We build training cabins for train and tram drivers, and three operators want theirs to move. I need a six-axis motion platform, the Stewart kind, to go under them. The first one has to be in an operator's hall within the year, then we'll make about 12 a year. The cabin with crew is 2,000 kg. From mid height, one axis at a time, I want ±350 mm heave, ±400 mm surge and sway, and ±20° of roll, pitch and yaw, with 0.5 m/s in heave. It runs 2,000 hours a year and should go five years before an overhaul.

The cabin's underframe has two rows of M10 bolts, 1,690 mm apart. Each row has 40 bolts at 190 mm pitch. Its side skirts hang from the platform's outer lower edges, also on M10 at 190 mm. Parked, the cabin's seat may be at most 2.4 m above the floor, because of the boarding gantry. The feet must stay within 5.5 x 4.5 m, on a concrete floor that takes M24 anchors, and the machine without cabin must stay under 4.5 tonnes. Halls are dry, 10 to 35 °C, with a 400 V three-phase 63 A outlet. There are classrooms next door, so keep it quiet and the floor clean. If the power or any one supply fails, nobody drops: it holds, or comes down gently. Stops have to follow IEC 60204-1.

Building one should cost us no more than about €140,000 with its controls. We're a normal machine shop with lathes, mills, saws, presses, welding and a paint booth. Around us are firms for moulding, forging, casting, sheet work, gears, springs, heat treatment, grinding and plating. Buy whatever is sensible to buy.

The designer's answer:

**What each leg has to carry**

The cabin is 2,000 kg, and I allow 1,500 kg for the frame under it. That is 3,500 kg, or 34.3 kN. Parked and level, six legs at 47° share it: 34.3 / (6 x 0.734) = 7.8 kN each. Tilting and shifting load them unevenly. I estimate 12 kN at the end of a single motion, and 17 kN in the worst mixed pose, or 19 kN with the cabin off centre. These last figures need a load test.

**Taking the dead weight off the motors**

Hydraulic legs would carry this easily, but a pump next to classrooms and oil on the floor rule them out. Six electric legs alone would hold about 8 kN all day before anything moves. At the end of a motion it is 12 kN, more than the 10.4 kN that a 4.6 kW motor can keep up here. That asks for larger motors and drives, six times over, against a fixed cost and a 63 A outlet.

So passive air cylinders carry most of the weight, and the electric legs steer and carry the rest. One upright cylinder in the middle would need a bore of about 300 and its own foundation. Three leaning ones stand on the floor plates that the legs need anyway, and their sideways pushes cancel. With a 200 bore at 4.9 bar each gives 15.4 kN, and three at 46.8° lift 3 x 15.4 x 0.729 = 33.7 kN, nearly the whole weight. The price is a compressor and a receiver outside the fence.

**Stroke, height and footprint**

Pitch sets the stroke. At ±20° about the middle of the upper joints, from mid height, the leg beside the long axis runs from √(1,391² + 221² + 1,562²) = 2,103 to √(1,391² + 221² + 2,584²) = 2,943 mm. That is 840 of travel, so an 800 stroke fails about that point. I take 900, from 2,097 to 2,997. In pure heave this lifts the frame 1,098 mm, and mid height is 535 above the parked pose.

The motor stands in line with the screw. A belt drive beside the tube would shorten the leg, but the frame's top is already at 2,120 against 2,400, so the belt buys nothing.

Three floor plates, 845 square, stand with their centres 3,500 apart. The base covers 4,654 x 4,031 mm. A spacing of 4,100 would overrun the 4.5 m. Channel ties close the triangle.

The air cylinders must follow passively. Heave stretches them by √(1,553² + 2,753²) − 2,270 = 891 mm. With tilt I estimate −339 to +1,074, and the pistons have −416 and +1,119.

**Screw, motor and brake**

The motor gives 22 N m rated, 44 peak, and turns at up to 3,000 rpm. A ball screw of 12 lead at 90% efficiency turns that into 10.4 kN rated, 20.7 kN peak and 600 mm/s. The 48 N m brake holds 2π x 48 / 0.012 = 25 kN, which covers the 19 kN with no air at all. A lead of 20 would be faster, but the same brake would hold only 15 kN.

Parked, 988 mm of screw stands free beyond the nut. As a plain 40 mm cantilever it would whirl near 1,800 rpm, so an acetal ring with a ball bearing steadies its tip inside the hollow push rod.

Two angular contact bearings in a collar take the thrust. Four hexagon posts carry it past the motor's body to the foot, so the motor's case is not in the load path, only its flange. The rod may turn in its tube; universal joints at both ends stop it from spinning, and the controller corrects the 0.03 mm per degree.

**Running out of stroke**

Switches trip 50 before each end, and the drive slows to a crawl. A separate monitor drops the brake if a leg doesn't obey. Behind that stand polyurethane buffers of 4 kN/mm, which take 1,800 J in 30 mm. Fully pressed, the upper one pulls with 120 kN on the M6 screws at each end of the push rod, and the crew hangs on them. Six would take 120 / 6 = 20 kN each, just over their proof load of about 19.5 kN, so each end has twelve, at 120 / 12 = 10 kN each.

**One universal joint, eighteen times**

All leg and support joints share bearings, seals, caps and the cross pin. A trunnion runs in one pair of ears, and a pin pressed through it runs in the other. Each ear has a 30 x 55 x 17 taper bearing, shimmed on the bench. At peak thrust, with the joint straight, a bearing sees 10.4 kN against 44 static. The pin is 35 just outside the trunnion: 10.4 kN x 40.5 mm over 4,210 mm³ is about 100 N/mm². With a buffer fully pressed it is 577, so the 42CrMo4's heat treatment and fatigue, with notch and press fit, have to be worked out before release.

The yokes are sand cast in steel. From solid, each would start as a 33 kg slug, and 288 a year pay for a pattern. Casting asks for 1.5° of draft and 6 mm fillets, and all working faces are machined afterwards.

**A frame 7.6 m long on three points**

The cabin's bolts fix the length. The rear overhang is 3,038 mm from the middle of the main pair of cross members. Rolled I-beams would be cheap, but they twist when loaded along their edges. I use boxes of two 5 mm laser-cut webs and two channel chords, 275 deep. At rest the overhang bends each beam with about 10.4 kN m, or 51 kN in a chord. Chord and web edges give 1,750 mm² less holes, so the mean stress is under 40 N/mm². Webs and chords of 10 mm would add roughly 550 kg and use up the slack in the mass limit.

Angles along the top carry the cabin's holes at 190 pitch, with outer rows 1,690 apart. A strip under the full length of each outer edge takes the skirts; strips of 4.95 m would save about 12 kg in all, but leave the beams' ends without skirt bolts. Cross members are welded H sections that pass through windows cut 4 mm too high; packers fill the gap, so nothing has to be forced at fit-up. Sections come in 6 m lengths, so chords, rails and strips are butt welded at mid-length.

At 12 machines a year everything we make, apart from the castings, is sawn, laser or flame cut, turned or milled. There is no tooling beyond patterns and drill jigs. Motors, screws, bearings, seals, buffers, fittings and electrics are bought.

**Cables and hoses**

Each leg has a power cable, an encoder cable and two switch leads. They hang in a slack loop by the foot joint, pass a gripping grommet in the tie and end at sockets in its outer flange. Each air hose runs from a G1 elbow on the barrel to a bulkhead nipple in a tie. No valve stands between a barrel and the receiver's relief and dump valves, so air is never trapped.

**Putting it together, and getting back in**

Wedges are welded to the floor plates, and plates and ties are bolted into a triangle. Joints, legs and supports are finished on the bench and set in place. The frame then comes straight down: 45° cones on the six leaning yokes find their pilots, and dowels place the support hangers. Every joint cap has a grease nipple. A motor can only be changed with its leg off the machine, which I accept in return for the straight load path.

**Check against the brief**

- Payload 2,000 kg: to be tested; I estimate 19 kN in a leg at worst, against 20.7 kN at the motor's peak and 25 kN in the brake.
- Heave, surge, sway, roll and yaw: met; roll asks most, from √(891² + 1,049² + 1,658²) = 2,155 to √(509² + 1,360² + 2,543²) = 2,928 mm, within 2,097 to 2,997.
- Pitch ±20°: met about a point 200 mm from the upper joints' middle towards the front pair, with 59 mm of stroke left at the short end. About the middle itself only 6 mm is left, inside the last 50 where the drive crawls.
- Heave at 0.5 m/s: met; 0.70 m/s at the top of the range, where it is slowest.
- Cabin bolts: met, two rows of 40 at 190 mm, 1,690 apart. Skirt bolts: met, 40 at 190 mm along the full 7.6 m of each beam.
- Parked height 2.4 m: met, 2.12 m.
- Feet within 5.5 x 4.5 m: met, 4.65 x 4.03 m.
- M24 anchors: each floor plate has 19 holes of 26 mm for them; their pull is still to be worked out.
- Hall at 10 to 35 °C: not shown; the motors' heat has to be tested at 35 °C.
- Mass under 4.5 t: estimated at 4.0 t, to be weighed.
- 63 A outlet: to be tested; 6 x 4.6 kW is about 40 A at rated power, and losses, peaks and the compressor come on top, so the total has to be worked out.
- 10,000 hours: the screw has (50/5)³ million turns at a mean 5 kN, or 12,000 km, against 7,200 km at a mean 0.2 m/s. Both means are guesses without the nut's preload, so this life isn't shown until it is worked out from real rides. Seals, bushes and joints are to be tested.
- Quiet and clean: to be tested. There is no hydraulic pump and no oil, but the compressor makes noise, and spent grease leaves past the joints' seals and has to be wiped off. The compressor needs a sound hood and the joints grease catchers, neither in the model yet.
- Failure of power or air: the brakes hold, and a battery in the cabinet parks the platform. If a hose fails, the supports vent and the legs take the load while the platform is parked. To be tested.
- IEC 60204-1: planned as stop category 1, with the drives stopping the legs before brakes and torque drop; to be tested.
- €140,000: not costed, nor is the first machine's delivery within the year shown; both need quotes before release. The air supports (smaller motors), the shared joint and the cut-and-weld frame keep the cost down.

Weak spots: a fully pressed buffer puts 120 kN through a leg, or 60 kN on each joint bearing against 44 static, so those bearings must be inspected after such a hit; before release they need a higher static rating, or the buffers a lower force. If a joint is far over at that moment, most of the force also pushes on one bearing cap, whose four M6 screws hold about 78 kN; they may be overloaded, and this is to be tested. A cap that lets go would drop the leg's end with the crew aboard, so the need to hold the crew through such a hit is missed. Before release each cap on a leg needs eight such screws, which hold 156 kN, and a thickness worked out for 120 kN. The joints have no swing to spare for that, so the yokes must be deepened to match, for which the parked height has room; the supports, which no buffer loads, keep the present caps. The caps' thickness, the yokes' depth and the places of legs and supports that follow from it have still to be worked out, and the model doesn't have this change. With all buffers pressed that far, I estimate only about 2 mm between the nearest pieces; welding can use that up, so these must be cut back. The long overhangs' stiffness under a real cabin is also still to be measured, and their welds' fatigue worked out.

design.py (build123d, millimetres) builds the pieces and their assembly, and ends with product, the parts list, where each made piece names the folder of its shop programs. Its other words: bodies: what moves as one, the first standing still; joins: how the copies of a body hold; joints: a tree, each at 0 in the pose drawn; flexible: thin and springy; loops: pins that close a linkage; couples: gears, screws, belts and cables; cables: drawn only; order: each copy with the way it comes from, and how far; show: about six seconds of the product at work; stands: false if it is held, hung or bolted down; mounted: what a wall, door or bench holds; carries: the load of its use; yearly: how many are made in a year; spec: the ratings, loads, sizes and flows of such a product; drives: what moves each axis; tools: tool points with their payload. Part 1 of 3:

FILE: design.py
"""Six-axis Stewart motion platform: six electric legs and three air supports under a ladder frame."""
import math
from collections import defaultdict

from build123d import *


# ---- Layout: three stations at 120 degrees; a station's y points outward
BASE_SIDE = 3500
BASE_R = BASE_SIDE / math.sqrt(3)
STATIONS = (0, 120, 240)
FOOT_X, FOOT_Y, FOOT_Z = 250, 1935, 195  # centre of a leg's lower joint
TOP_X, TOP_Y, TOP_Z = 160, 1495, 1733  # centre of its upper joint, in the frame's station
LEG_CLOCK = {1: -45, -1: 0}  # turn of the right-hand and the left-hand leg about its own axis
SUPPORT_FOOT_Y, SUPPORT_FOOT_Z = 1778, 125
SUPPORT_TOP_Y, SUPPORT_TOP_Z = 225, 1780
STROKE = 900  # the supports follow it, and the buffers' travel beyond it, with the legs at any mix of their ends

FOOT = Vector(FOOT_X, FOOT_Y, FOOT_Z)
LEG_WAY = Vector(-TOP_X, TOP_Y, TOP_Z).rotate(Axis.Z, -60) - FOOT
LEG_L = LEG_WAY.length
LEG_RISE = math.asin(LEG_WAY.Z / LEG_L)
SUPPORT_WAY = Vector(0, SUPPORT_TOP_Y - SUPPORT_FOOT_Y, SUPPORT_TOP_Z - SUPPORT_FOOT_Z)
SUPPORT_L = SUPPORT_WAY.length

# ---- Threads, fits and screws
# Screws are class 12.9, rods 8.8 and nuts 10; all go in with thread locker. What clamps aluminium is torqued lower: the motor's studs to 55 N m, the piston's M20 to 250.
PITCH = {6: 1, 8: 1.25, 10: 1.5, 12: 1.75, 20: 2.5}
CLEAR = {6: 6.6, 8: 9, 10: 11, 12: 13.5, 20: 22}
SINK_D = {6: 11, 8: 14, 10: 17.5}
SELF_LOCKING_NUT = {10: (16, 8.4, 3.5), 12: (18, 10.8, 4.1)}  # ISO 7040, of full height: across flats, hexagon, collar
SCREW_HEAD = {6: (10, 5), 8: (13, 6), 10: (16, 8), 12: (18, 10), 20: (30, 17)}  # ISO 4762: head, key
G38, G34, G1 = (16.662, 1.337), (26.441, 1.814), (33.249, 2.309)  # ISO 228 pipe threads: diameter, pitch
M8_FINE, M12_FINE, M23_FINE, M40_FINE = (8, 1), (12, 1), (23, 1), (40, 1.5)
DRILL_PAST = 3  # pitches drilled beyond a blind thread
SLIP = 0.1  # comes off every spigot
RUN = 0.06  # comes off what runs or is centred in a honed bore
CHROME, ROD_PLAY = 0.025, 0.05  # a side, and what a plated rod then has in its bush: f7
ROD_UNDER = ROD_PLAY + 2 * CHROME  # rods are drawn as they are ground, before plating
LEAD_IN = 0.5
EDGE = 1
DIAGONALS = (45, 135, 225, 315)
SQUARE = (0, 90, 180, 270)
TWELVES = tuple(15 + 30 * k for k in range(12))  # the push rod's screws; none stands before the nut carrier's cross vent

# ---- Floor plates and ties
PLATE, PLATE_T = 845, 30
ANCHOR_D, ANCHOR_PITCH = 26, 250  # for M24 anchors
TIE_ANCHORS = ((1.5 * ANCHOR_PITCH, 0.5 * ANCHOR_PITCH), (292, 266))  # these two pass through a tie as well
LOOSE_ANCHORS = ((0, 285), (292, -266), (-292, -266), (378, -255), (-378, -255))
TIE_R, TIE_L, TIE_W, TIE_H, TIE_T = 1400, 3830, 120, 50, 6
TIE_BOLT_X, TIE_BOLT_Y = (1680, 1760, 1840), 36
TIE_DRAIN_X, TIE_DRAIN_D = 630, 12
SOCKET_Z, SOCKET_THREAD, SOCKET_HEX, SOCKET_BODY = 28, 18, 6, 36
EARTH_X, AIR_X, SIGNAL_X, POWER_X, SWITCH_X = 480, 560, 905, 950, 990
POWER_D, SIGNAL_D, SWITCH_LEAD_D, HOSE_D = 14, 9, 4, 34
CABLE_WAYS = ((POWER_D, 2.5, 0), (SIGNAL_D, -10, 0), (SWITCH_LEAD_D, 11.5, 5), (SWITCH_LEAD_D, 11.5, -5))  # a leg's four cables in their grommet
CABLE_LOOPS, HOSE_LOOP = ((220, 6), (245, 30), (170, 50), (155, 50)), (800, 600, 110)  # slack loops: (along the tie,) how far inside it, and how high
GROMMET_HOLE, GROMMET_FLANGE, GROMMET_BARB, GROMMET_T = 34, 3, 0.8, 3  # the hole passes a socket on its cable
UNION_HOLE, UNION_L, UNION_HEX, BACK_NUT_T = 34, TIE_W + 20, 12, 8  # the air union passes through both flanges

# ---- Wedges under the legs
WEDGE_W, WEDGE_SHIFT, WEDGE_FACE_T, WEDGE_RIDGE = 250, 30, 25, 100
WEDGE_T, WEDGE_INSET, WEDGE_BACK_SLOPE = 12, 10, math.radians(54)

# ---- Universal joints; the origin of their pieces is the joint's centre
YOKE_BACK, YOKE_FLANGE_D, YOKE_FLANGE_T = 107, 186, 17
YOKE_PCD, YOKE_SINK = 165, 2  # on the diagonals, where a key reaches the screws of a finished joint
PILOT_D, PILOT_BORE = 50, 42  # a cone of 45 degrees, so that the frame can be lowered straight onto six leaning yokes
YOKE_SPIGOT_D, YOKE_SPIGOT_L, YOKE_CONE = 48.8, 5, 4.5  # its cone has 0.2 of play in the pilot
YOKE_DRAFT, YOKE_FILLET, YOKE_FLAT = math.radians(1.5), 6, 46
EAR_R, EAR_IN, EAR_T = 42, 49, 28
EAR_BEVEL = 10  # lets the two yokes' ears pass with both pivots far over
EAR_OUT = EAR_IN + EAR_T
TAPER_BORE, TAPER_OD, TAPER_T, TAPER_CUP = 30, 55, 17, 13  # bearing 32006
JOURNAL_D, EAR_BORE = TAPER_BORE + 0.02, TAPER_OD - 0.03  # m6 and N7
LIP_D, LIP_T = 35, 7  # shaft seal 35 x 55 x 7, fitted over a sleeve with its lip away from the bearing: spent grease lifts the lip and leaves
LEDGE_D, LEDGE_T = 52.5, 2.5  # the shoulder that the seal is pressed against; a trunnion passes through it
CAP_D, CAP_T, CAP_PCD, CAP_BOSS_D, CAP_BOSS = 80, 6, 69, 30, 1
CAP_RECESS = 2  # with the shim, 3 of room for the bearing's cage and the grease
JOINT_SHIM_BORE, JOINT_SHIM_T, SHIM_PLAY = 45, 1, 0.2  # DIN 988, made up on the bench, once both ears are rigid, to a preload of 0.02 to 0.07
CAP_TAP = 13
SHOULDER = EAR_OUT - JOINT_SHIM_T - TAPER_T
JOURNAL_END = SHOULDER + TAPER_T - 1
TRUNNION_D, TRUNNION_BODY = 52, EAR_IN - 2
PIN_D, PIN_PRESS = 36, 0.05
PIN_COLLAR_D, PIN_SEAT_D, PIN_SEAT = 42, 44, 23  # the press stops where the collar meets the trunnion's spot face
HANGER_SPREAD = 21  # a hanger's ears stand this much further apart, a side, than a yoke's
BLOCK_L, BLOCK_FOOT, BLOCK_FILLET, BLOCK_BOLT, BLOCK_DOWEL = 156, 25, 9, 62, 25
BLOCK_BEVEL = 4  # round the inner face, for the same room as a yoke's
FLOOR_BLOCK_H, CAP_BLOCK_H = SUPPORT_FOOT_Z - PLATE_T, 76
BLOCK_MID = EAR_IN + EAR_T / 2
FLOOR_EAR, HANGER_EAR = (45, 75), (60, 75)  # floor block and hanger are clevises: how far an ear's root reaches to the open side, and to the bridge's
CLEVIS_FOOT, CLEVIS_LUG, CLEVIS_BOLT, CLEVIS_BEVEL, SPOT_D, SPOT_DEPTH = 18, 35, 22, 8, 22, 2
BRIDGE_Y, BRIDGE_H = 36, 45  # ties the two ears and takes the bearings' preload, on the side where nothing swings
CLEVIS_DOWELS = ((30, 60), (-30, 60))  # both in the bridge, where they can't spread the ears
DOWEL_D, DOWEL_L, DOWEL_DEPTH = 10, 24, 12
FORK_BACK, FORK_BASE, FORK_R_OUT, FORK_R_IN, FORK_SEAT = 100, 25, 25, 11, 8

# ---- Leg: motor and coupling
FOOT_PLATE_AF, FOOT_PLATE_D, FOOT_PLATE_T = 180, 200, 23
POST_AF, POST_L, POST_TAP = 22, 325, 24  # a post's end puts 93 N/mm2 on the motor's flange
STUD_L, STUD_IN = 320, 20  # four studs draw tube base, collar, motor plate and motor down on the posts
MOTOR_AF, MOTOR_CORNER_D, MOTOR_L, MOTOR_FLUTE = 155, 192, 335, 30
MOTOR_FLANGE_T, MOTOR_PCD, MOTOR_PILOT_D, MOTOR_PILOT_L = 15, YOKE_PCD, 130, 3.5  # IEC flange F165, for M10
MOTOR_SOCKET_L, MOTOR_SOCKET_X, MOTOR_SOCKET_Z = 20, 24, 270
SHAFT_D, SHAFT_L, SHAFT_NECK_D, SHAFT_NECK_L = 32, 58, 40, 60
KEY_W, KEY_H, KEY_L, KEY_SEAT = 10, 8, 40, 11  # DIN 6885
PLUG_D, PLUG_L, PLUG_GRIP = 27, 62, 12
MOTOR_PLATE_AF, MOTOR_PLATE_T = 164, 20
HUB_D, HUB_L, HUB_GAP, JAW_L, JAW_ANGLE, SPIDER_T, SPIDER_BORE = 80, 45, 24, 21, 25, 18, 38  # backlash-free jaw coupling size 38
HUB_SLIT, CLAMP_X, CLAMP_SEAT = 2, 27, 10
CLAMP_LEAD = 115  # from the hub's key to the access hole, when a driver reaches the clamp screw

# ---- Leg: screw, tube and rod
SERVICE_ANGLE = 67.5  # access hole, nipple and breather stand in this line
COLLAR_D, COLLAR_L, COLLAR_SPIGOT, COLLAR_ROOM_D, COLLAR_ROOM_L = 150, 225, 5, 110, 118
COLLAR_WALL, COLLAR_WALL_BORE, SHAFT_SEAL_D, SHAFT_SEAL_T = 12, 42, 47, 7  # shaft seal 32 x 47 x 7, which keeps grease off coupling and motor
COLLAR_PCD, COLLAR_TAP = 138, 13  # the tube base's own screws, which nip the thrust bearings and line up the grease way
DRAIN_ANGLE, DRAIN_RISE, DRAIN_TAP = 315, 5, 11  # on the leg's underside, above the sump's floor
DRAIN_PLUG_L, DRAIN_PLUG_KEY = 8, 4  # DIN 906 M8x1; it is out only while the thrust bearings are greased, so the leg breathes by its filter alone
ACCESS_D, NIPPLE_FLAT_D, FLAT_DEPTH, NIPPLE_TAP, GREASE_WAY_D, GREASE_WAY_Z = 30, 14, 1, 8, 5, 18
NIPPLE_AF, NIPPLE_HEAD, NIPPLE_THREAD = 7, 3.5, 6  # funnel nipple DIN 3405 A, M6
THRUST_BORE, THRUST_OD, THRUST_T, THRUST_LAND_D = 40, 90, 20, 76  # bearing 40TAC90
THRUST_SHIM_BORE, THRUST_SHIM_T = 70, 2  # DIN 988, made up at fitting so that the tube base nips the outer rings by 0.03
LOCK_NUT_D, LOCK_NUT_T = 60, 22
TUBE_BASE_D, TUBE_BASE_T, TUBE_BASE_SPIGOT, TUBE_BASE_FLOOR, TUBE_BASE_BORE = 190, 25, 23, 12, 54
TUBE_D, TUBE_BORE, TUBE_L = 125, 115, 1125
TUBE_SPIGOT_D, TUBE_SPIGOT_L, BUFFER_ROOM_D = TUBE_BORE - RUN, 8, 110  # tube base and head are centred in the honed bore
TIE_ROD_PCD, TIE_ROD_L, TIE_ROD_IN = 144, 1220, 23
SCREW_D, SCREW_LEAD, SCREW_L, SCREW_STEP_D, SCREW_STEP_L = 40, 12, 1180, 26, 7
SCREW_SHOULDER_D, SCREW_SHOULDER_L = 50, 12
NUT_D, NUT_BODY, NUT_FLANGE_D, NUT_FLANGE_T, NUT_AF, NUT_PCD, NUT_SINK = 80, 57, 113, 16, 96, 96, 9
NUT_BOLTS, NUT_GREASE_D = (0, 45, 135, 180, 225, 315), 3
CARRIER_D, CARRIER_POCKET, CARRIER_FLOOR, CARRIER_LIP = 114, 65, 12, 5
CARRIER_L = CARRIER_POCKET + CARRIER_FLOOR + CARRIER_LIP
CARRIER_TAP, VENT_D, VENT_PCD, CROSS_VENT_D, CROSS_VENT_Z = 16, 8, 102, 6, 60
BAND_W, BAND_T, BAND_GAP, BAND_Z = 25, 1.5, 3, 26
ROD_D, ROD_BORE, ROD_L, ROD_PCD, ROD_TAP = 80, 55, 1070, 67.5, 17
ROD_CLOCK = {1: (0, -60), -1: (90, -30)}  # turn of rod flange and rod from the upper yoke: parked, the ball nut's nipple stands under the breather's hole
TIP_BORE, TIP_OD, TIP_T = 20, 42, 12  # bearing 6004
TIP_RING_D, TIP_RING_LAND_D, TIP_RING_LAND, TIP_END = 54.6, 36, 5, 5
SHAFT_CLIP, BORE_CLIP = (19, 1.2, 1.3), (44.5, 1.75, 1.85)  # DIN 471 and 472: groove, clip, groove width
SHAFT_CLIP_LUGS, BORE_CLIP_LUGS = (4, 2.6, 2, 3.6), (5.9, 4.1, 2.5, 7.1)  # lug, back, plier hole, gap
# A buffer stands 2 beyond the stroke, and at 4 kN/mm takes 1800 J in 30.
BUFFER_L, BUFFER_SEAT = 80, 3
LOW_BUFFER_D, TOP_BUFFER_D, TOP_BUFFER_BORE = 96, 106, 86
HEAD_D, HEAD_T, HEAD_NECK_D, HEAD_SKIRT, HEAD_RING_D, HEAD_RING_T = 225, 30, 170, 42, 195, 20
HEAD_FLOOR, HEAD_SINK_D, HEAD_SINK = 18, 28, 18  # the tie nuts are sunk, so that the rod flange has room for the buffer's travel
BULGE_D, BULGE_W = 124, 15  # a recess in the head, into which the pressed upper buffer bulges
BUSH_WALL, BUSH_L, WIPER_WALL, WIPER_L, WIPER_GRIP = 2.5, 40, 5, 7, 0.6
ROD_FLANGE_D, ROD_FLANGE_T, ROD_FLANGE_PILOT, ROD_FLANGE_SINK = 225, 18, 5, 6.5
SWITCH_AHEAD = 50  # the carrier trips a switch this far before each end, and covers it from there on
SWITCH_ANGLE, SWITCH_L, SWITCH_BACK = 225, 30, 0.5
SWITCH_PLUG_D, SWITCH_PLUG_GRIP, SWITCH_PLUG_Z, SWITCH_PLUG_OUT = 10, 6, 16, 20
BREATHER_THREAD = 4.5  # G3/8, for the 3 L/s that the rod displaces

POST_AT = YOKE_BACK + FOOT_PLATE_T  # places along the leg, from its lower joint
MOTOR_AT = POST_AT + POST_L + MOTOR_FLANGE_T
COLLAR_AT = MOTOR_AT + MOTOR_PLATE_T
TUBE_BASE_AT = COLLAR_AT + COLLAR_L
SCREW_AT = TUBE_BASE_AT - TUBE_BASE_SPIGOT - THRUST_SHIM_T
TUBE_AT = TUBE_BASE_AT + TUBE_BASE_T
HEAD_AT = TUBE_AT + TUBE_L + HEAD_SKIRT
ROD_AT = LEG_L - YOKE_BACK - ROD_FLANGE_T - ROD_L
CARRIER_AT = ROD_AT - CARRIER_POCKET - CARRIER_FLOOR
SWITCH_Z = tuple(round(CARRIER_AT + z - TUBE_AT) for z in (SWITCH_AHEAD, CARRIER_L + STROKE - SWITCH_AHEAD))
BREATHER_Z = round(CARRIER_AT - NUT_FLANGE_T / 2 - TUBE_AT)
HUB_AT = MOTOR_AT + SHAFT_L
SCREW_TAIL = SCREW_AT - HUB_AT - HUB_GAP
TIP_Z = SCREW_L + SCREW_STEP_L
ACCESS_Z = HUB_AT + HUB_GAP + HUB_L / 2 - COLLAR_AT
SUMP_Z = COLLAR_ROOM_L + COLLAR_WALL
DRAIN_Z = SUMP_Z + DRAIN_RISE
THRUST_SEAT = SCREW_AT - 2 * THRUST_T - COLLAR_AT
NIPPLE_Z = COLLAR_L - GREASE_WAY_Z
COLLAR_CLOCK = SERVICE_ANGLE - 90
COLLAR_BOLTS = tuple(a + COLLAR_CLOCK for a in DIAGONALS)
GREASE_WAYS = tuple(a + SERVICE_ANGLE for a in SQUARE)

# ---- Air support
BARREL_D, BARREL_BORE = 220, 200
BARREL_L = 1610
MOUTH_D, MOUTH_L = 204, 2  # leads the seals in uncut
RING_D, RING_T, RING_PCD, RING_PLAY = 265, 12, 243, 0.4
RING_BOLTS = tuple(22.5 + 45 * k for k in range(8))
END_T, END_SPIGOT, END_TAP = 13, 21, 19
O_CORD, O_GROOVE_D, O_GROOVE_W, O_GROOVE_Z = 5, 192, 6.5, 11
GLAND_T, GLAND_SPIGOT, GLAND_HUB_D, GLAND_L, GLAND_SINK, GLAND_VENT_R = 13, 5, 100, 43, 5, 77
AIR_ROD_D, AIR_ROD_TAP = 70, 42
PISTON_D, PISTON_L, PISTON_SEAT, PISTON_SINK_D, PISTON_SINK = 199, 48, 10, 40, 24
PISTON_AT = 527  # it has 416 to go down and 1119 up; the legs ask 339 and 1074 at their ends, and 410 and 1115 with their buffers pressed 30
PISTON_BAND_PLAY = 0.2  # the aluminium piston grows more than its steel barrel when warm
PISTON_BAND_ROOT = BARREL_BORE - 2 * BAND_T - PISTON_BAND_PLAY
PISTON_BAND_Z, PISTON_SEAL_Z, PISTON_SEAL_W, PISTON_SEAL_D = 3.5, 32, 12, 185  # the seal stays above the port with the piston down
FACE_RING_D, FACE_CORD, FACE_RECESS = 34, 3, 2.3  # the O-ring under the rod's end, which seals the screw's hole
WASHER = (37, 21, 3)  # ISO 7089 M20
PORT_Z, PORT_D, PORT_SEAT_D, BOSS_D, BOSS_END_D, BOSS_L = 41, 22, 47, 46, 37, 28
DRILL_POINT = math.tan(math.radians(118 / 2))  # the boss sits in the cone that a drill leaves
BOSS_SUNK = (PORT_SEAT_D - BOSS_END_D) / 2 / DRILL_POINT
ELBOW_AF, ELBOW_Z, ELBOW_OUT, ELBOW_TURN = 40, 22, 42, 45
FITTING_AF, FITTING_THREAD, FITTING_BORE = 41, 16, 25  # G1 throughout: a support loses 0.3 bar in a full-speed heave, and 1.3 at its fastest
SWIVEL_L, SWIVEL_GRIP, FERRULE_D, HOSE_END_L, TAIL_BORE = 20, 12, 40, 60, 22
BARREL_AT = CAP_BLOCK_H + END_T
AIR_ROD_AT = PISTON_AT + PISTON_L - PISTON_SEAT
AIR_ROD_L = round(SUPPORT_L - FORK_BACK + FORK_SEAT - AIR_ROD_AT)
AIR_ROD_END = SUPPORT_L - FORK_BACK + FORK_SEAT

# ---- Frame: main beams
BEAM_L, BEAM_H, BEAM_W, BEAM_X, BEAM_Z, SKIN = 7600, 275, 170, 735, 1845, 5
HALF = BEAM_L / 2  # chords, rails and sole strips are two lengths, butt welded here, as sections come 6000 long
CHORD_H, ANGLE_LEG, ROW, HOLE_D = 50, 45, 25, 11  # the rows of holes take the cabin's M10 bolts
OPENING_D, OPENING_Y = 165, (-3520, -3240, -2130, -750, 3240, 3520)
EYE_D, OUTER_EYES, INNER_EYES = 16, (-3380, -2525, -1545, 60, 1710, 2850), (-3660, -315, 1710, 2420, 3380)
ROW_RUNS = ((-3765, 65, 2), (-3510, 190, 3), (-2955, 90, 3), (-2700, 60, 5), (-2390, 75, 6), (-1950, 85, 3), (-1690, 30, 5), (-1510, 30, 6),
            (-1260, 120, 2), (-950, 190, 4), (-180, 30, 6), (60, 30, 7), (295, 110, 4), (700, 40, 4), (920, 115, 4), (1365, 125, 4),
            (1845, 65, 6), (2320, 190, 8), (3775, 0, 1))  # first hole, pitch, count
ROW_Y = tuple(first + pitch * k for first, pitch, count in ROW_RUNS for k in range(count))
RAIL_PITCH = 190
RAIL_Y = tuple(RAIL_PITCH * (k + 0.5) - HALF for k in range(BEAM_L // RAIL_PITCH))
LOW_ANGLE_FROM = -3170
SOLE_W = 60
DIAPHRAGM_Y, DIAPHRAGM_HOLE = (-2950, -1150, -450, 1450, 2450, 2950), 70
FIT_UP, PACKER_W = 4, 25  # a welded member is 2 over or under its height: it slides in freely, and a packer of 2 to 6 then fills its window

# ---- Frame: cross members, decks and seats
CROSS, CROSS_T, CROSS_ROW, CROSS_EYE_X = 165, 8, 58, 530
CROSS_Z = BEAM_Z + CHORD_H
CROSS_WEB_H = CROSS - 2 * CROSS_T
CROSS_L = 2 * (BEAM_X + BEAM_W / 2 - SKIN)
MAIN_L = 3240
END_MEMBER_Y = (-2615, 2020)
PAIR_R, PAIR_HALF, CENTRE_Y, CENTRE_HALF = 1525, 145, 10, 170
FRONT_Y, MAIN_Y = -PAIR_R, PAIR_R / 2
WINDOW_R = 32
RIB_X, OUTRIGGER_RIB_X, RIB_EYE_Y = 255, (1075, 1330, 1570), 40
CLEATED_X, CLEAT_L, RIB_OPENING = OUTRIGGER_RIB_X[::2], 120, (130, 60)
OVAL, OVAL_X, OVAL_Y = (85, 60), 175, 50
DECK_W, DECK_R, DECK_PITCH = 460, 15, 85
OUTRIGGER_X, OUTRIGGER_L, OUTRIGGER_HOLE, OUTRIGGER_HOLE_X, OUTRIGGER_EYE_Y = 1332, 585, (140, 140, 55), 150, -100
FRONT_L, FRONT_HOLE, FRONT_HOLE_X, CROSS_PITCH = 530, (110, 135, 45), 107, 105
CENTRE_L, CENTRE_W, CENTRE_CLIP, CENTRE_SLOT, CENTRE_SLOT_Y, CENTRE_EYE_X = 580, 510, (85, 165), (430, 180, 60), 15, 265
BELLY_T, BELLY_L, BELLY_W, CENTRE_BELLY, CENTRE_BELLY_Y = 15, 590, 490, (660, 580), 35
BELLY_Z = CROSS_Z - BELLY_T
SEAT_W, SEAT_T, SEAT_RISE, SEAT_RIB_Y = 190, 20, math.radians(56), 78
HANGER_H = BELLY_Z - SUPPORT_TOP_Z

CLEAT_EYES = (-RIB_EYE_Y, 0, RIB_EYE_Y)
DECK_X = tuple(DECK_PITCH * k for k in (-3, -2, -1, 1, 2, 3))
CROSS_X = tuple(CROSS_PITCH * k for k in range(-2, 3))
SHORT_WINDOWS = (*[(y, 0) for y in END_MEMBER_Y], (FRONT_Y, PAIR_HALF), (CENTRE_Y, CENTRE_HALF))
MAIN_WINDOW = (MAIN_Y, PAIR_HALF)
SEAT_X = TOP_X - YOKE_BACK * math.cos(SEAT_RISE)
SEAT_Z = TOP_Z + YOKE_BACK * math.sin(SEAT_RISE)
SEAT_FROM, SEAT_TO = -SEAT_X / math.sin(SEAT_RISE), (BELLY_Z - SEAT_Z) / math.cos(SEAT_RISE)  # leaves 11 beside the yoke for the fillet weld

WEDGE_UNDER = YOKE_BACK + WEDGE_FACE_T  # the wedge in side view: forward from the joint, and up from the floor plate
WEDGE_TOE = (FOOT_Z - PLATE_T - WEDGE_UNDER * math.sin(LEG_RISE)) / math.cos(LEG_RISE)
TOE_X = WEDGE_TOE * math.sin(LEG_RISE) - WEDGE_UNDER * math.cos(LEG_RISE)
RIDGE_X = TOE_X - (WEDGE_TOE + WEDGE_RIDGE) * math.sin(LEG_RISE)
RIDGE_Z = (WEDGE_TOE + WEDGE_RIDGE) * math.cos(LEG_RISE)
WEDGE_BACK_L = RIDGE_Z / math.sin(WEDGE_BACK_SLOPE)
HEEL_X = RIDGE_X - WEDGE_BACK_L * math.cos(WEDGE_BACK_SLOPE)

UP = (Align.CENTER, Align.CENTER, Align.MIN)
DOWN = (Align.CENTER, Align.CENTER, Align.MAX)
CLAMP_SCREW = Pos(-CLAMP_X, CLAMP_SEAT, -HUB_L / 2) * Rot(-90, 0, 0)


def polar(d, angles, z=0):
    return [(d / 2 * math.cos(math.radians(a)), d / 2 * math.sin(math.radians(a)), z) for a in angles]


def radial(r, angle, z):
    """A place on a round face, with its z pointing outward."""
    return Rot(0, 0, angle) * Pos(r, 0, z) * Rot(0, 90, 0)


def rims(piece, *circles):
    """The circular edges about z that are named by (diameter, z)."""
    return [e for e in piece.edges().filter_by(GeomType.CIRCLE) for d, z in circles
            if abs(2 * e.radius - d) < 1e-3 and (e.arc_center - Vector(0, 0, z)).length < 1e-3]


def bore(d, depth):
    """A hole that goes down from each current location."""
    Cylinder(d / 2, depth, align=DOWN, mode=Mode.SUBTRACT)


def blind_thread(size, depth):
    bore(size, depth)
    bore(size - PITCH[size], depth + DRILL_PAST * PITCH[size])


def pilot_cone():
    """The cone that centres a yoke, down from each current location."""
    Cone(PILOT_BORE / 2, PILOT_D / 2, (PILOT_D - PILOT_BORE) / 2, align=DOWN, mode=Mode.SUBTRACT)


def section(*points):
    """A half section for a revolve about z, from (diameter, z) points."""
    with BuildSketch(Plane.XZ) as half:
        Polygon(*[(d / 2, z) for d, z in points], align=None)
    return half.sketch


def tie_to_plate(side, along, across):
    """A point of the tie that leaves a floor plate on this side, in the plate's coordinates."""
    p = Vector(-along, TIE_R + across).rotate(Axis.Z, -60)
    return side * p.X, p.Y - BASE_R


def plate_to_tie(x, y):
    p = Vector(x, y + BASE_R).rotate(Axis.Z, 60)
    return -p.X, p.Y - TIE_R


def clevis_bolts(spread, ear):
    """In turn round the foot."""
    return [(s * (BLOCK_MID + spread), y) for s in SIDES for y in (-ear[0] - CLEVIS_BOLT, ear[1] + CLEVIS_BOLT)[::s]]


SIDES = (1, -1)
ANCHOR_GRID = [ANCHOR_PITCH * (k - 1.5) for k in range(4)]
ANCHORS = [*[(x, y) for x in ANCHOR_GRID for y in ANCHOR_GRID if max(abs(x), abs(y)) > ANCHOR_PITCH],
           *[(s * TIE_ANCHORS[1][0], TIE_ANCHORS[1][1]) for s in SIDES], *LOOSE_ANCHORS]
TIE_BOLTS = [(s * x, t * TIE_BOLT_Y) for s in SIDES for x in TIE_BOLT_X for t in SIDES]
TIE_ANCHOR_HOLES = [(s * plate_to_tie(*p)[0], plate_to_tie(*p)[1]) for s in SIDES for p in TIE_ANCHORS]
TIE_SOCKETS = [*[(s * x, thread) for s in SIDES for x, thread in ((POWER_X, M23_FINE), (SIGNAL_X, M23_FINE), (SWITCH_X, M12_FINE))], (EARTH_X, (8, PITCH[8]))]
TIE_ENTRIES = (POWER_X, -POWER_X)
BLOCK_BOLTS = [(s * BLOCK_MID, t * BLOCK_BOLT) for s in SIDES for t in SIDES]
BLOCK_DOWELS = [(s * BLOCK_MID, t * BLOCK_DOWEL) for s in SIDES for t in SIDES]
FLOOR_BOLTS, HANGER_BOLTS = clevis_bolts(0, FLOOR_EAR), clevis_bolts(HANGER_SPREAD, HANGER_EAR)
PLATE_TAPS = [*[tie_to_plate(s, x, y) for s in SIDES for x, y in TIE_BOLTS if x > 0], *[(x, y + SUPPORT_FOOT_Y - BASE_R) for x, y in FLOOR_BOLTS]]
PLATE_DOWELS = [(x, y + SUPPORT_FOOT_Y - BASE_R) for x, y in CLEVIS_DOWELS]
WEDGE_BOLTS = (*SQUARE, *DIAGONALS)
BELLY_TAPS, BELLY_DOWELS = ([tuple(Vector(x, SUPPORT_TOP_Y - y).rotate(Axis.Z, a) - Vector(0, CENTRE_BELLY_Y))[:2] for a in STATIONS for x, y in holes]
                            for holes in (HANGER_BOLTS, CLEVIS_DOWELS))


# ======== Base

def make_floor_plate():
    with BuildPart() as plate:
        Box(PLATE, PLATE, PLATE_T, align=UP)
        with Locations(*ANCHORS):
            Hole(ANCHOR_D / 2)
        with Locations(*PLATE_TAPS):
            Hole(12 / 2)
        with Locations(*PLATE_DOWELS):
            Hole(DOWEL_D / 2)
    return plate.part


def make_tie():
    with BuildPart() as tie:
        Box(TIE_L, TIE_W, TIE_H, align=UP)
        with Locations((0, 0, TIE_T)):
            Box(TIE_L, TIE_W - 2 * TIE_T, TIE_H, align=UP, mode=Mode.SUBTRACT)
        with Locations(*TIE_BOLTS):
            Hole(CLEAR[12] / 2)
        with Locations(*TIE_ANCHOR_HOLES):
            Hole(ANCHOR_D / 2)
        with Locations(*[(s * TIE_DRAIN_X, 0) for s in SIDES]):
            Hole(TIE_DRAIN_D / 2)
        for x, (d, _) in TIE_SOCKETS:  # threads for the sockets and the earth stud
            with Locations(Pos(x, TIE_W / 2, SOCKET_Z) * Rot(-90, 0, 0)):
                bore(d, TIE_T)
        with Locations(*[Pos(x, -TIE_W / 2, SOCKET_Z) * Rot(90, 0, 0) for x in TIE_ENTRIES]):  # for the grommets
            bore(GROMMET_HOLE, TIE_T)
        with Locations(Pos(AIR_X, TIE_W / 2, SOCKET_Z) * Rot(-90, 0, 0)):  # for the air union
            bore(UNION_HOLE, TIE_W)
    return tie.part


def make_wedge_face():
    """Turned over, it serves the other hand."""
    with BuildPart() as face:
        with BuildSketch(Plane.XY.offset(-WEDGE_FACE_T)):
            with Locations((WEDGE_SHIFT, (WEDGE_RIDGE - WEDGE_TOE) / 2)):
                Rectangle(WEDGE_W, WEDGE_RIDGE + WEDGE_TOE)
        extrude(amount=WEDGE_FACE_T)
        Hole(PILOT_BORE / 2)
        with Locations(Pos(0, 0, 0), Pos(0, 0, -WEDGE_FACE_T) * Rot(180, 0, 0)):
            pilot_cone()
        with Locations(*polar(YOKE_PCD, WEDGE_BOLTS)):
            Hole(10 / 2)
    return face.part


def make_wedge_back():
    with BuildPart() as back:
        with BuildSketch():
            Polygon((0, 0), (WEDGE_BACK_L, 0), (WEDGE_BACK_L - WEDGE_T * math.tan(WEDGE_BACK_SLOPE - LEG_RISE), WEDGE_T),
                    (WEDGE_T / math.tan(WEDGE_BACK_SLOPE), WEDGE_T), align=None)
        extrude(amount=WEDGE_W / 2, both=True)
    return back.part


def make_wedge_cheek():
    heel = HEEL_X + WEDGE_T / math.sin(WEDGE_BACK_SLOPE)
    down = WEDGE_T / math.cos(WEDGE_BACK_SLOPE - LEG_RISE)
    with BuildPart() as cheek:
        with BuildSketch():
            Polygon((heel, 0), (TOE_X, 0), (RIDGE_X + down * math.sin(LEG_RISE), RIDGE_Z - down * math.cos(LEG_RISE)), align=None)
        extrude(amount=WEDGE_T)
    return cheek.part


# ======== Universal joints

def ear_bore(seat, depth):
    """The bearing bore with its lead-in and the seal's shoulder, and the cap's four threads, down from an ear's outer face."""
    with Locations(seat):
        bore(LEDGE_D, depth)
        bore(EAR_BORE, EAR_T - LEDGE_T)
        Cone(EAR_BORE / 2 - LEAD_IN, EAR_BORE / 2 + LEAD_IN, 2 * LEAD_IN, align=DOWN, mode=Mode.SUBTRACT)
        with Locations(*polar(CAP_PCD, DIAGONALS)):
            blind_thread(6, CAP_TAP)


def yoke_casting():
    """Flange and ears as they leave the sand, drafted from the flange's back."""
    lean, root = math.tan(YOKE_DRAFT), YOKE_FLANGE_T - YOKE_BACK
    rim, side = YOKE_FLANGE_D / 2, EAR_R / math.cos(YOKE_DRAFT)
    with BuildPart() as casting:
        with BuildSketch(Plane.YZ.offset(-YOKE_FLANGE_D)):
            Circle(EAR_R)
            touch = EAR_R * math.sin(YOKE_DRAFT)
            Polygon((root * lean - side, root), (side - root * lean, root), (side - touch * lean, touch), (touch * lean - side, touch), align=None)
        extrude(amount=2 * YOKE_FLANGE_D)
        with BuildSketch(Plane.XZ.offset(-rim)):  # the gap between the ears
            Polygon((-EAR_IN - root * lean, root), (EAR_IN + root * lean, root), (EAR_IN + rim * lean, rim), (-EAR_IN - rim * lean, rim), align=None)
        extrude(amount=YOKE_FLANGE_D, mode=Mode.SUBTRACT)
        chamfer([e for e in casting.edges() if abs(e.center().X) < EAR_OUT and e.center().Z > root + 1], EAR_BEVEL)
        with Locations((0, 0, root)):
            Box(2 * YOKE_FLANGE_D, 2 * YOKE_FLANGE_D, YOKE_FLANGE_T, align=DOWN)
        fillet([e for e in casting.edges().filter_by_position(Axis.Z, root - 0.1, root + 0.1) if math.hypot(e.center().X, e.center().Y) < YOKE_FLANGE_D - 1], YOKE_FILLET)
        with Locations((0, 0, -YOKE_BACK)):
            Cone(rim, rim - YOKE_FLANGE_D * lean, YOKE_FLANGE_D, align=UP, mode=Mode.INTERSECT)
    return casting.part


def make_yoke():
    casting = yoke_casting()
    with BuildPart() as yoke:
        add(casting)
        with Locations((0, 0, -YOKE_BACK)):
            Cylinder(YOKE_SPIGOT_D / 2, YOKE_SPIGOT_L, align=DOWN)
        chamfer(rims(yoke, (YOKE_SPIGOT_D, -YOKE_BACK - YOKE_SPIGOT_L)), YOKE_CONE)
        with Locations(*polar(YOKE_PCD, DIAGONALS, YOKE_FLANGE_T + YOKE_FILLET - YOKE_BACK)):
            bore(CLEAR[10], YOKE_FLANGE_T + YOKE_FILLET)
            bore(SINK_D[10], YOKE_SINK + YOKE_FILLET)
        for s in SIDES:
            seat = Pos(s * EAR_OUT, 0, 0) * Rot(0, s * 90, 0)
            with Locations(seat):
                Box(2 * YOKE_FLAT, YOKE_FLANGE_D, EAR_T, align=UP, mode=Mode.SUBTRACT)  # the cap's flat
            ear_bore(seat, EAR_OUT)
    return yoke.part


def make_bearing_cap():
    with BuildPart() as cap:
        Cylinder(CAP_D / 2, CAP_T, align=UP)
        chamfer(rims(cap, (CAP_D, CAP_T)), LEAD_IN)
        Cylinder(CAP_BOSS_D / 2, CAP_T + CAP_BOSS, align=UP)
        with Locations(Rot(180, 0, 0)):
            bore(JOINT_SHIM_BORE, CAP_RECESS)
        Hole(6 / 2)  # for the grease nipple
        with Locations(*polar(CAP_PCD, DIAGONALS)):
            Hole(CLEAR[6] / 2)
    return cap.part


def journals(body_d, body_end, spread):
    """Half section of a pivot: body, seal lands and bearing journals."""
    half = [(body_d, body_end), (LIP_D, body_end), (LIP_D, SHOULDER + spread), (JOURNAL_D, SHOULDER + spread), (JOURNAL_D, JOURNAL_END + spread), (0, JOURNAL_END + spread)]
    return section(*[(d, -z) for d, z in reversed(half)], *half)


def trunnion(spread):
    with BuildPart() as pivot:
        revolve(journals(TRUNNION_D, TRUNNION_BODY + spread, spread), Axis.Z)
        chamfer(rims(pivot, *[(d, s * (z + spread)) for s in SIDES for d, z in ((TRUNNION_D, TRUNNION_BODY), (JOURNAL_D, JOURNAL_END))]), EDGE)
        chamfer(rims(pivot, *[(LIP_D, s * (SHOULDER + spread)) for s in SIDES]), LEAD_IN)
        with Locations(radial(PIN_SEAT, 0, 0)):
            bore(PIN_D, TRUNNION_D)
            Cylinder(PIN_SEAT_D / 2, TRUNNION_D, align=UP, mode=Mode.SUBTRACT)
            Cone(PIN_D / 2 - LEAD_IN, PIN_D / 2 + LEAD_IN, 2 * LEAD_IN, align=DOWN, mode=Mode.SUBTRACT)
    return pivot.part


def make_trunnion():
    return trunnion(0)


def make_long_trunnion():
    return trunnion(HANGER_SPREAD)


def make_cross_pin():
    seat, half = PIN_D + PIN_PRESS, TRUNNION_D / 2 + EDGE
    with BuildPart() as pin:
        revolve(journals(seat, half, 0), Axis.Z)
        with Locations((0, 0, PIN_SEAT)):
            Cylinder(PIN_COLLAR_D / 2, half - PIN_SEAT, align=UP)
        chamfer(rims(pin, *[(JOURNAL_D, s * JOURNAL_END) for s in SIDES]), EDGE)
        chamfer(rims(pin, *[(LIP_D, s * SHOULDER) for s in SIDES], (seat, -half), (PIN_COLLAR_D, half)), LEAD_IN)
    return pin.part


def block_outline():
    with BuildSketch() as outline:
        Circle(EAR_R)
        Rectangle(2 * EAR_R, CAP_BLOCK_H, align=(Align.CENTER, Align.MAX))
        with Locations((0, -CAP_BLOCK_H)):
            Rectangle(BLOCK_L, BLOCK_FOOT, align=(Align.CENTER, Align.MIN))
        fillet([v for v in outline.vertices() if abs(v.Y + CAP_BLOCK_H - BLOCK_FOOT) < 1e-3 and abs(v.X) < BLOCK_BOLT], BLOCK_FILLET)
    return outline.sketch


def make_cap_block():
    """A pair is dowelled and bolted to the cylinder cap before its bearings go in."""
    with BuildPart() as block:
        extrude(block_outline(), EAR_T)
        chamfer(block.edges().group_by(Axis.Z)[0], BLOCK_BEVEL)
        ear_bore(Pos(0, 0, EAR_T), EAR_T)
        sole = Pos(0, -CAP_BLOCK_H, EAR_T / 2) * Rot(90, 0, 0)
        with Locations(*[sole * Pos(s * BLOCK_BOLT, 0) for s in SIDES]):
            bore(CLEAR[12], BLOCK_FOOT)
        with Locations(*[sole * Pos(s * BLOCK_DOWEL, 0) for s in SIDES]):
            bore(DOWEL_D, DOWEL_DEPTH + 2)
    return block.part


def clevis_outline(height, ear, stock):
    """From the side: a triangle round the bearing's boss, on a foot with drafted ends."""
    root, sole = CLEVIS_FOOT - height, -height - stock
    corners = [(ear[1], root), (-ear[0], root)]
    touch = [polar(2 * EAR_R, [math.degrees(math.atan2(z, y) + s * math.acos(EAR_R / math.hypot(y, z)))])[0][:2] for (y, z), s in zip(corners, SIDES)]
    shut, toe, flare = ear[1] + CLEVIS_LUG, -ear[0] - CLEVIS_LUG, (root - sole) * math.tan(YOKE_DRAFT)
    with BuildSketch() as outline:
        with BuildLine():
            Polyline(touch[1], corners[1], (toe, root), (toe - flare, sole), (shut + flare, sole), (shut, root), corners[0], touch[0])
            ThreePointArc(touch[0], (0, EAR_R), touch[1])
        make_face()
        fillet([v for v in outline.vertices() if abs(v.Y - root) < 1e-3 and toe + 1 < v.X < shut - 1], BLOCK_FILLET)
    return outline.sketch


def clevis_casting(height, spread, ear, stock):
    """Two ears and their bridge as they leave the sand, drafted from the sole; stock stands on the sole and on the outer faces."""
    lean, sole, root, top, far = math.tan(YOKE_DRAFT), -height - stock, CLEVIS_FOOT - height, BRIDGE_H - height, 2 * height
    inner, outer = EAR_IN + spread, EAR_OUT + spread + stock
    outline = Plane.YZ * clevis_outline(height, ear, stock)
    with BuildPart() as bridge:
        extrude(outline, inner + CLEVIS_BEVEL, both=True)
        with BuildSketch(Plane.YZ) as side:
            Polygon((BRIDGE_Y, top), (BRIDGE_Y - (far + top) * lean, -far), (far, -far), (far, top), align=None)
            fillet(side.vertices().group_by(Axis.Y)[-1].sort_by(Axis.X)[0], BLOCK_FILLET)
        extrude(amount=far, both=True, mode=Mode.INTERSECT)
    with BuildPart() as casting:
        extrude(outline, far, both=True)
        for half, slope, mode in ((outer, -lean, Mode.INTERSECT), (inner, lean, Mode.SUBTRACT)):
            with BuildSketch(Plane.XZ):
                Polygon(*[(s * (half + z * slope), z) for s, z in ((1, sole), (1, far), (-1, far), (-1, sole))], align=None)
            extrude(amount=far, both=True, mode=mode)
        chamfer([e for e in casting.edges() if abs(e.center().X) < inner + BLOCK_BEVEL and e.center().Z > root - EDGE], CLEVIS_BEVEL)
        add(bridge.part)
        corners = casting.edges().filter_by_position(Axis.Z, -height + EDGE, top + 0.1).filter_by_position(Axis.Y, BRIDGE_Y - 2 * EDGE, far)
        fillet([e for e in corners if inner - BLOCK_BEVEL < abs(e.center().X) < inner], YOKE_FILLET)
    return casting.part


def clevis(height, spread, ear):
    """Its pivot is x, its sole z = -height, and its bridge lies toward +y."""
    casting, outer = clevis_casting(height, spread, ear, EDGE), EAR_OUT + spread
    with BuildPart() as part:
        add(casting)
        Box(2 * outer, 4 * height, 2 * height, mode=Mode.INTERSECT)  # the sole and the caps' faces
        for s in SIDES:
            ear_bore(Pos(s * outer, 0, 0) * Rot(0, s * 90, 0), outer)
        with Locations(*[(x, y, CLEVIS_FOOT - SPOT_DEPTH - height) for x, y in clevis_bolts(spread, ear)]):
            bore(CLEAR[12], CLEVIS_FOOT)
            Cylinder(SPOT_D / 2, CLEVIS_FOOT, align=UP, mode=Mode.SUBTRACT)
        with Locations(*[Pos(x, y, -height) * Rot(180, 0, 0) for x, y in CLEVIS_DOWELS]):
            bore(DOWEL_D, DOWEL_DEPTH + 2)
    return part.part


def make_floor_block():
    return clevis(FLOOR_BLOCK_H, 0, FLOOR_EAR)


def make_hanger():
    return clevis(HANGER_H, HANGER_SPREAD, HANGER_EAR)


def fork_outline():
    with BuildSketch() as outline:
        with Locations((0, -FORK_BACK)):
            Rectangle(2 * EAR_OUT, FORK_BACK + EAR_R, align=(Align.CENTER, Align.MIN))
        with Locations((0, FORK_BASE - FORK_BACK)):
            Rectangle(2 * EAR_IN, FORK_BACK + EAR_R, align=(Align.CENTER, Align.MIN), mode=Mode.SUBTRACT)
        fillet(outline.vertices().group_by(Axis.Y)[1], FORK_R_IN)
        fillet(outline.vertices().group_by(Axis.Y)[0], FORK_R_OUT)
    return outline.sketch


def make_fork():
    with BuildPart() as fork:
        extrude(Plane.XZ * fork_outline(), EAR_R, both=True)
        with BuildSketch(Plane.YZ):  # round ends of the ears
            Circle(EAR_R)
            Rectangle(2 * EAR_R, FORK_BACK, align=(Align.CENTER, Align.MAX))
        extrude(amount=EAR_OUT, both=True, mode=Mode.INTERSECT)
        with Locations(Pos(0, 0, -FORK_BACK) * Rot(180, 0, 0)):
            bore(AIR_ROD_D, FORK_SEAT)
            bore(CLEAR[20], FORK_BASE)
        chamfer(rims(fork, (AIR_ROD_D, -FORK_BACK)), LEAD_IN)
        for s in SIDES:
            ear_bore(Pos(s * EAR_OUT, 0, 0) * Rot(0, s * 90, 0), EAR_T)
    return fork.part


# ======== Leg

def box_plate_outline(across, corner_d):
    with BuildSketch() as outline:
        Circle(corner_d / 2)
        Rectangle(across, across, mode=Mode.INTERSECT)
    return outline.sketch


def make_foot_plate():
    with BuildPart() as plate:
        extrude(box_plate_outline(FOOT_PLATE_AF, FOOT_PLATE_D), FOOT_PLATE_T)
        Hole(PILOT_BORE / 2)
        with Locations(Rot(180, 0, 0)):
            pilot_cone()
        with Locations(*polar(MOTOR_PCD, DIAGONALS)):
            Hole(CLEAR[10] / 2)
    return plate.part


def make_motor_plate():
    with BuildPart() as plate:
        extrude(box_plate_outline(MOTOR_PLATE_AF, MOTOR_CORNER_D), MOTOR_PLATE_T)
        Hole(MOTOR_PILOT_D / 2)
        chamfer(rims(plate, (MOTOR_PILOT_D, 0), (MOTOR_PILOT_D, MOTOR_PLATE_T)), LEAD_IN)
        with Locations(*polar(MOTOR_PCD, DIAGONALS)):
            Hole(CLEAR[10] / 2)
    return plate.part


def make_post():
    with BuildPart() as post:
        with BuildSketch():
            RegularPolygon(POST_AF / 2, 6, major_radius=False)
        extrude(amount=POST_L)
        with Locations(Rot(180, 0, 0), Pos(0, 0, POST_L)):
            blind_thread(10, POST_TAP)
    return post.part


def make_collar():
    """Coupling housing and seat of the thrust bearings, with a sealed wall between them."""
    spigot, seal_seat = MOTOR_PILOT_D - SLIP, SUMP_Z - SHAFT_SEAL_T
    with BuildPart() as collar:
        revolve(section((COLLAR_ROOM_D, -COLLAR_SPIGOT), (spigot, -COLLAR_SPIGOT), (spigot, 0), (COLLAR_D, 0), (COLLAR_D, COLLAR_L), (THRUST_OD, COLLAR_L),
                        (THRUST_OD, THRUST_SEAT), (THRUST_LAND_D, THRUST_SEAT), (THRUST_LAND_D, SUMP_Z), (SHAFT_SEAL_D, SUMP_Z), (SHAFT_SEAL_D, seal_seat),
                        (COLLAR_WALL_BORE, seal_seat), (COLLAR_WALL_BORE, COLLAR_ROOM_L), (COLLAR_ROOM_D, COLLAR_ROOM_L)), Axis.Z)
        chamfer(rims(collar, (spigot, -COLLAR_SPIGOT), (THRUST_OD, COLLAR_L), (COLLAR_D, COLLAR_L)), EDGE)
        chamfer(rims(collar, (SHAFT_SEAL_D, SUMP_Z)), LEAD_IN)
        with Locations(*polar(COLLAR_PCD, DIAGONALS, COLLAR_L)):
            blind_thread(6, COLLAR_TAP)
        with Locations(radial(COLLAR_D / 2, 90, ACCESS_Z)):  # reaches the coupling's clamp screw
            bore(ACCESS_D, COLLAR_D / 2)
        with Locations(radial(COLLAR_D / 2, 90, NIPPLE_Z)):
            bore(NIPPLE_FLAT_D, FLAT_DEPTH)
            bore(6, FLAT_DEPTH + NIPPLE_TAP)
            bore(GREASE_WAY_D, COLLAR_D / 2)
        with Locations(radial(COLLAR_D / 2, DRAIN_ANGLE, DRAIN_Z)):  # the drain for spent grease, and its plug's thread
            bore(M8_FINE[0] - M8_FINE[1], COLLAR_D / 2)
            bore(M8_FINE[0], DRAIN_TAP)
    return collar.part

def make_tube_base():
    """Clamps the thrust bearings' outer rings, and carries the tube and its tie rods."""
    spigot, top, room = THRUST_OD - SLIP, TUBE_BASE_T + TUBE_SPIGOT_L, TUBE_BASE_FLOOR + BUFFER_SEAT
    with BuildPart() as base:
        revolve(section((THRUST_LAND_D, -TUBE_BASE_SPIGOT), (spigot, -TUBE_BASE_SPIGOT), (spigot, 0), (TUBE_BASE_D, 0), (TUBE_BASE_D, TUBE_BASE_T),
                        (TUBE_SPIGOT_D, TUBE_BASE_T), (TUBE_SPIGOT_D, top), (BUFFER_ROOM_D, top), (BUFFER_ROOM_D, room), (LOW_BUFFER_D, room),
                        (LOW_BUFFER_D, TUBE_BASE_FLOOR), (TUBE_BASE_BORE, TUBE_BASE_FLOOR), (TUBE_BASE_BORE, 0), (THRUST_LAND_D, 0)), Axis.Z)
        chamfer(rims(base, (spigot, -TUBE_BASE_SPIGOT), (TUBE_SPIGOT_D, top), (TUBE_BASE_D, 0), (TUBE_BASE_D, TUBE_BASE_T)), EDGE)
        with Locations(*[radial(THRUST_OD / 2, a, -GREASE_WAY_Z) for a in GREASE_WAYS]):  # whichever way the collar is screwed on, one meets its nipple's hole
            bore(GREASE_WAY_D, THRUST_OD / 2)
        with Locations(*polar(COLLAR_PCD, COLLAR_BOLTS)):
            Hole(CLEAR[6] / 2)
        with Locations(*polar(MOTOR_PCD, DIAGONALS)):
            Hole(CLEAR[10] / 2)
        with Locations(*polar(TIE_ROD_PCD, SQUARE)):
            Hole(12 / 2)
    return base.part


def make_leg_tube():
    with BuildPart() as tube:
        Cylinder(TUBE_D / 2, TUBE_L, align=UP)
        Hole(TUBE_BORE / 2)
        chamfer(tube.edges().filter_by(GeomType.CIRCLE), LEAD_IN)
        with Locations(*[radial(TUBE_D / 2, SWITCH_ANGLE, z) for z in SWITCH_Z]):
            bore(M8_FINE[0], TUBE_D / 2)
        with Locations(radial(TUBE_D / 2, SERVICE_ANGLE, BREATHER_Z)):  # with the breather out, the gun's nozzle reaches the ball nut's nipple
            bore(G38[0], TUBE_D / 2)
    return tube.part


def make_leg_head():
    seat, wiper, land = ROD_D + 2 * BUSH_WALL, ROD_D + 2 * WIPER_WALL, ROD_D + 1
    ring_top, bush_end, bottom, room = HEAD_RING_T - HEAD_SKIRT, BUSH_L - HEAD_FLOOR, -HEAD_SKIRT - TUBE_SPIGOT_L, -HEAD_FLOOR - BUFFER_SEAT
    with BuildPart() as head:
        revolve(section((BUFFER_ROOM_D, bottom), (TUBE_SPIGOT_D, bottom), (TUBE_SPIGOT_D, -HEAD_SKIRT), (HEAD_RING_D, -HEAD_SKIRT), (HEAD_RING_D, ring_top),
                        (HEAD_NECK_D, ring_top), (HEAD_NECK_D, 0), (HEAD_D, 0), (HEAD_D, HEAD_T), (wiper, HEAD_T), (wiper, HEAD_T - WIPER_L), (land, HEAD_T - WIPER_L),
                        (land, bush_end), (seat, bush_end), (seat, -HEAD_FLOOR), (TOP_BUFFER_D, -HEAD_FLOOR), (TOP_BUFFER_D, room),
                        (BULGE_D, room), (BULGE_D, room - BULGE_W), (BUFFER_ROOM_D, room - BULGE_W)), Axis.Z)
        chamfer(rims(head, (TUBE_SPIGOT_D, bottom), (HEAD_RING_D, -HEAD_SKIRT), (HEAD_D, HEAD_T), (wiper, HEAD_T), (seat, -HEAD_FLOOR)), EDGE)
        with Locations(*polar(TIE_ROD_PCD, SQUARE, HEAD_T)):
            bore(CLEAR[12], HEAD_T + HEAD_SKIRT)
            bore(HEAD_SINK_D, HEAD_SINK)
    return head.part


def band_grooves(d, root, spans):
    return [point for z, width in spans for point in ((d, z), (root, z), (root, z + width), (d, z + width))]


def make_nut_carrier():
    seat = CARRIER_POCKET + CARRIER_FLOOR
    with BuildPart() as carrier:
        revolve(section((NUT_D, 0), (CARRIER_D, 0), *band_grooves(CARRIER_D, TUBE_BORE - 2 * BAND_T - RUN, [(BAND_Z, BAND_W)]),
                        (CARRIER_D, CARRIER_L), (ROD_D, CARRIER_L), (ROD_D, seat), (ROD_BORE, seat), (ROD_BORE, CARRIER_POCKET), (NUT_D, CARRIER_POCKET)), Axis.Z)
        chamfer(rims(carrier, (NUT_D, 0), (CARRIER_D, 0), (CARRIER_D, CARRIER_L), (ROD_D, CARRIER_L)), EDGE)
        with Locations(*[Pos(p) * Rot(180, 0, 0) for p in polar(NUT_PCD, NUT_BOLTS)]):
            blind_thread(8, CARRIER_TAP)
        with Locations(*polar(ROD_PCD, TWELVES)):
            Hole(CLEAR[6] / 2)
        with Locations(*polar(VENT_PCD, (90, 270))):  # air passes the carrier here
            Hole(VENT_D / 2)
        with Locations(radial(CARRIER_D / 2, 90, CROSS_VENT_Z)):  # and leaves the rod's bore here
            bore(CROSS_VENT_D, CARRIER_D / 2)
    return carrier.part


def make_push_rod():
    with BuildPart() as rod:
        Cylinder((ROD_D - ROD_UNDER) / 2, ROD_L, align=UP)
        Hole(ROD_BORE / 2)
        chamfer(rod.edges().filter_by(GeomType.CIRCLE), LEAD_IN)
        with Locations(Rot(180, 0, 0), Pos(0, 0, ROD_L)):
            with Locations(*polar(ROD_PCD, TWELVES)):
                blind_thread(6, ROD_TAP)
    return rod.part


def make_rod_flange():
    pilot, floor = ROD_BORE - SLIP, ROD_FLANGE_T - YOKE_SPIGOT_L - 1
    with BuildPart() as flange:
        revolve(section((0, -ROD_FLANGE_PILOT), (pilot, -ROD_FLANGE_PILOT), (pilot, 0), (ROD_FLANGE_D, 0), (ROD_FLANGE_D, ROD_FLANGE_T),
                        (PILOT_BORE, ROD_FLANGE_T), (PILOT_BORE, floor), (0, floor)), Axis.Z)
        chamfer(rims(flange, (pilot, -ROD_FLANGE_PILOT), (ROD_FLANGE_D, 0), (ROD_FLANGE_D, ROD_FLANGE_T)), EDGE)
        with Locations((0, 0, ROD_FLANGE_T)):
            pilot_cone()
        with Locations(*polar(ROD_PCD, TWELVES, ROD_FLANGE_T)):
            bore(CLEAR[6], ROD_FLANGE_T)
            bore(SINK_D[6], ROD_FLANGE_SINK)
        with Locations(*polar(YOKE_PCD, DIAGONALS)):
            Hole(10 / 2)
    return flange.part


def make_tip_ring():
    """Steadies the screw's tip in the rod's bore."""
    groove, _, width = BORE_CLIP
    with BuildPart() as ring:
        revolve(section((TIP_RING_LAND_D, -TIP_RING_LAND), (TIP_RING_D, -TIP_RING_LAND), (TIP_RING_D, TIP_T + TIP_END), (TIP_OD, TIP_T + TIP_END),
                        (TIP_OD, TIP_T + width), (groove, TIP_T + width), (groove, TIP_T), (TIP_OD, TIP_T), (TIP_OD, 0), (TIP_RING_LAND_D, 0)), Axis.Z)
        chamfer(rims(ring, (TIP_RING_D, TIP_T + TIP_END), (TIP_OD, TIP_T + TIP_END)), EDGE)
    return ring.part


# ======== Air support

def make_barrel():
    with BuildPart() as barrel:
        revolve(section((MOUTH_D, 0), (BARREL_D, 0), (BARREL_D, BARREL_L), (MOUTH_D, BARREL_L), (BARREL_BORE, BARREL_L - MOUTH_L), (BARREL_BORE, MOUTH_L)), Axis.Z)
        with Locations(radial(BARREL_D / 2, 270, PORT_Z)):
            Cone(PORT_D / 2, PORT_SEAT_D / 2, (PORT_SEAT_D - PORT_D) / 2 / DRILL_POINT, align=DOWN, mode=Mode.SUBTRACT)
            bore(PORT_D, BARREL_D / 2)
    return barrel.part


def make_barrel_ring():
    with BuildPart() as ring:
        Cylinder(RING_D / 2, RING_T, align=UP)
        Hole((BARREL_D + RING_PLAY) / 2)
        with Locations(*polar(RING_PCD, RING_BOLTS)):
            Hole(10 / 2)
    return ring.part


def make_port_boss():
    with BuildPart() as boss:
        revolve(section((0, 0), (BOSS_END_D, 0), (BOSS_D, (BOSS_D - BOSS_END_D) / 2 / DRILL_POINT), (BOSS_D, BOSS_L), (0, BOSS_L)), Axis.Z)
        chamfer(rims(boss, (BOSS_D, BOSS_L)), EDGE)
        Hole(G1[0] / 2)
    return boss.part


CAP_TAPS = [(y, x) for x, y in BLOCK_BOLTS]
CAP_DOWELS = [(y, x) for x, y in BLOCK_DOWELS]


def make_cylinder_cap():
    spigot = BARREL_BORE - SLIP
    with BuildPart() as cap:
        revolve(section((0, -END_T), (RING_D, -END_T), (RING_D, 0), (spigot, 0), *band_grooves(spigot, O_GROOVE_D, [(O_GROOVE_Z, O_GROOVE_W)]),
                        (spigot, END_SPIGOT), (0, END_SPIGOT)), Axis.Z)
        chamfer(rims(cap, (RING_D, -END_T), (spigot, END_SPIGOT)), EDGE)
        with Locations(*polar(RING_PCD, RING_BOLTS)):
            Hole(CLEAR[10] / 2)
        with Locations(Pos(0, 0, -END_T) * Rot(180, 0, 0)):
            with Locations(*CAP_TAPS):
                blind_thread(12, END_TAP)
            with Locations(*CAP_DOWELS):
                bore(DOWEL_D, DOWEL_L - DOWEL_DEPTH)
    return cap.part


def make_gland():
    spigot, seat, wiper, land = BARREL_BORE - SLIP, AIR_ROD_D + 2 * BUSH_WALL, AIR_ROD_D + 2 * WIPER_WALL, AIR_ROD_D + 1
    with BuildPart() as gland:
        revolve(section((seat, -GLAND_SPIGOT), (spigot, -GLAND_SPIGOT), (spigot, 0), (RING_D, 0), (RING_D, GLAND_T), (GLAND_HUB_D, GLAND_T), (GLAND_HUB_D, GLAND_L),
                        (wiper, GLAND_L), (wiper, GLAND_L - WIPER_L), (land, GLAND_L - WIPER_L), (land, BUSH_L - GLAND_SPIGOT), (seat, BUSH_L - GLAND_SPIGOT)), Axis.Z)
        chamfer(rims(gland, (seat, -GLAND_SPIGOT), (RING_D, GLAND_T), (GLAND_HUB_D, GLAND_L), (wiper, GLAND_L)), EDGE)
        chamfer(rims(gland, (spigot, -GLAND_SPIGOT)), LEAD_IN)
        with Locations(*polar(RING_PCD, RING_BOLTS, GLAND_T)):
            bore(CLEAR[10], GLAND_T)
            bore(SINK_D[10], GLAND_SINK)
        with Locations((0, -GLAND_VENT_R)):  # for the breather
            Hole(G34[0] / 2)
    return gland.part
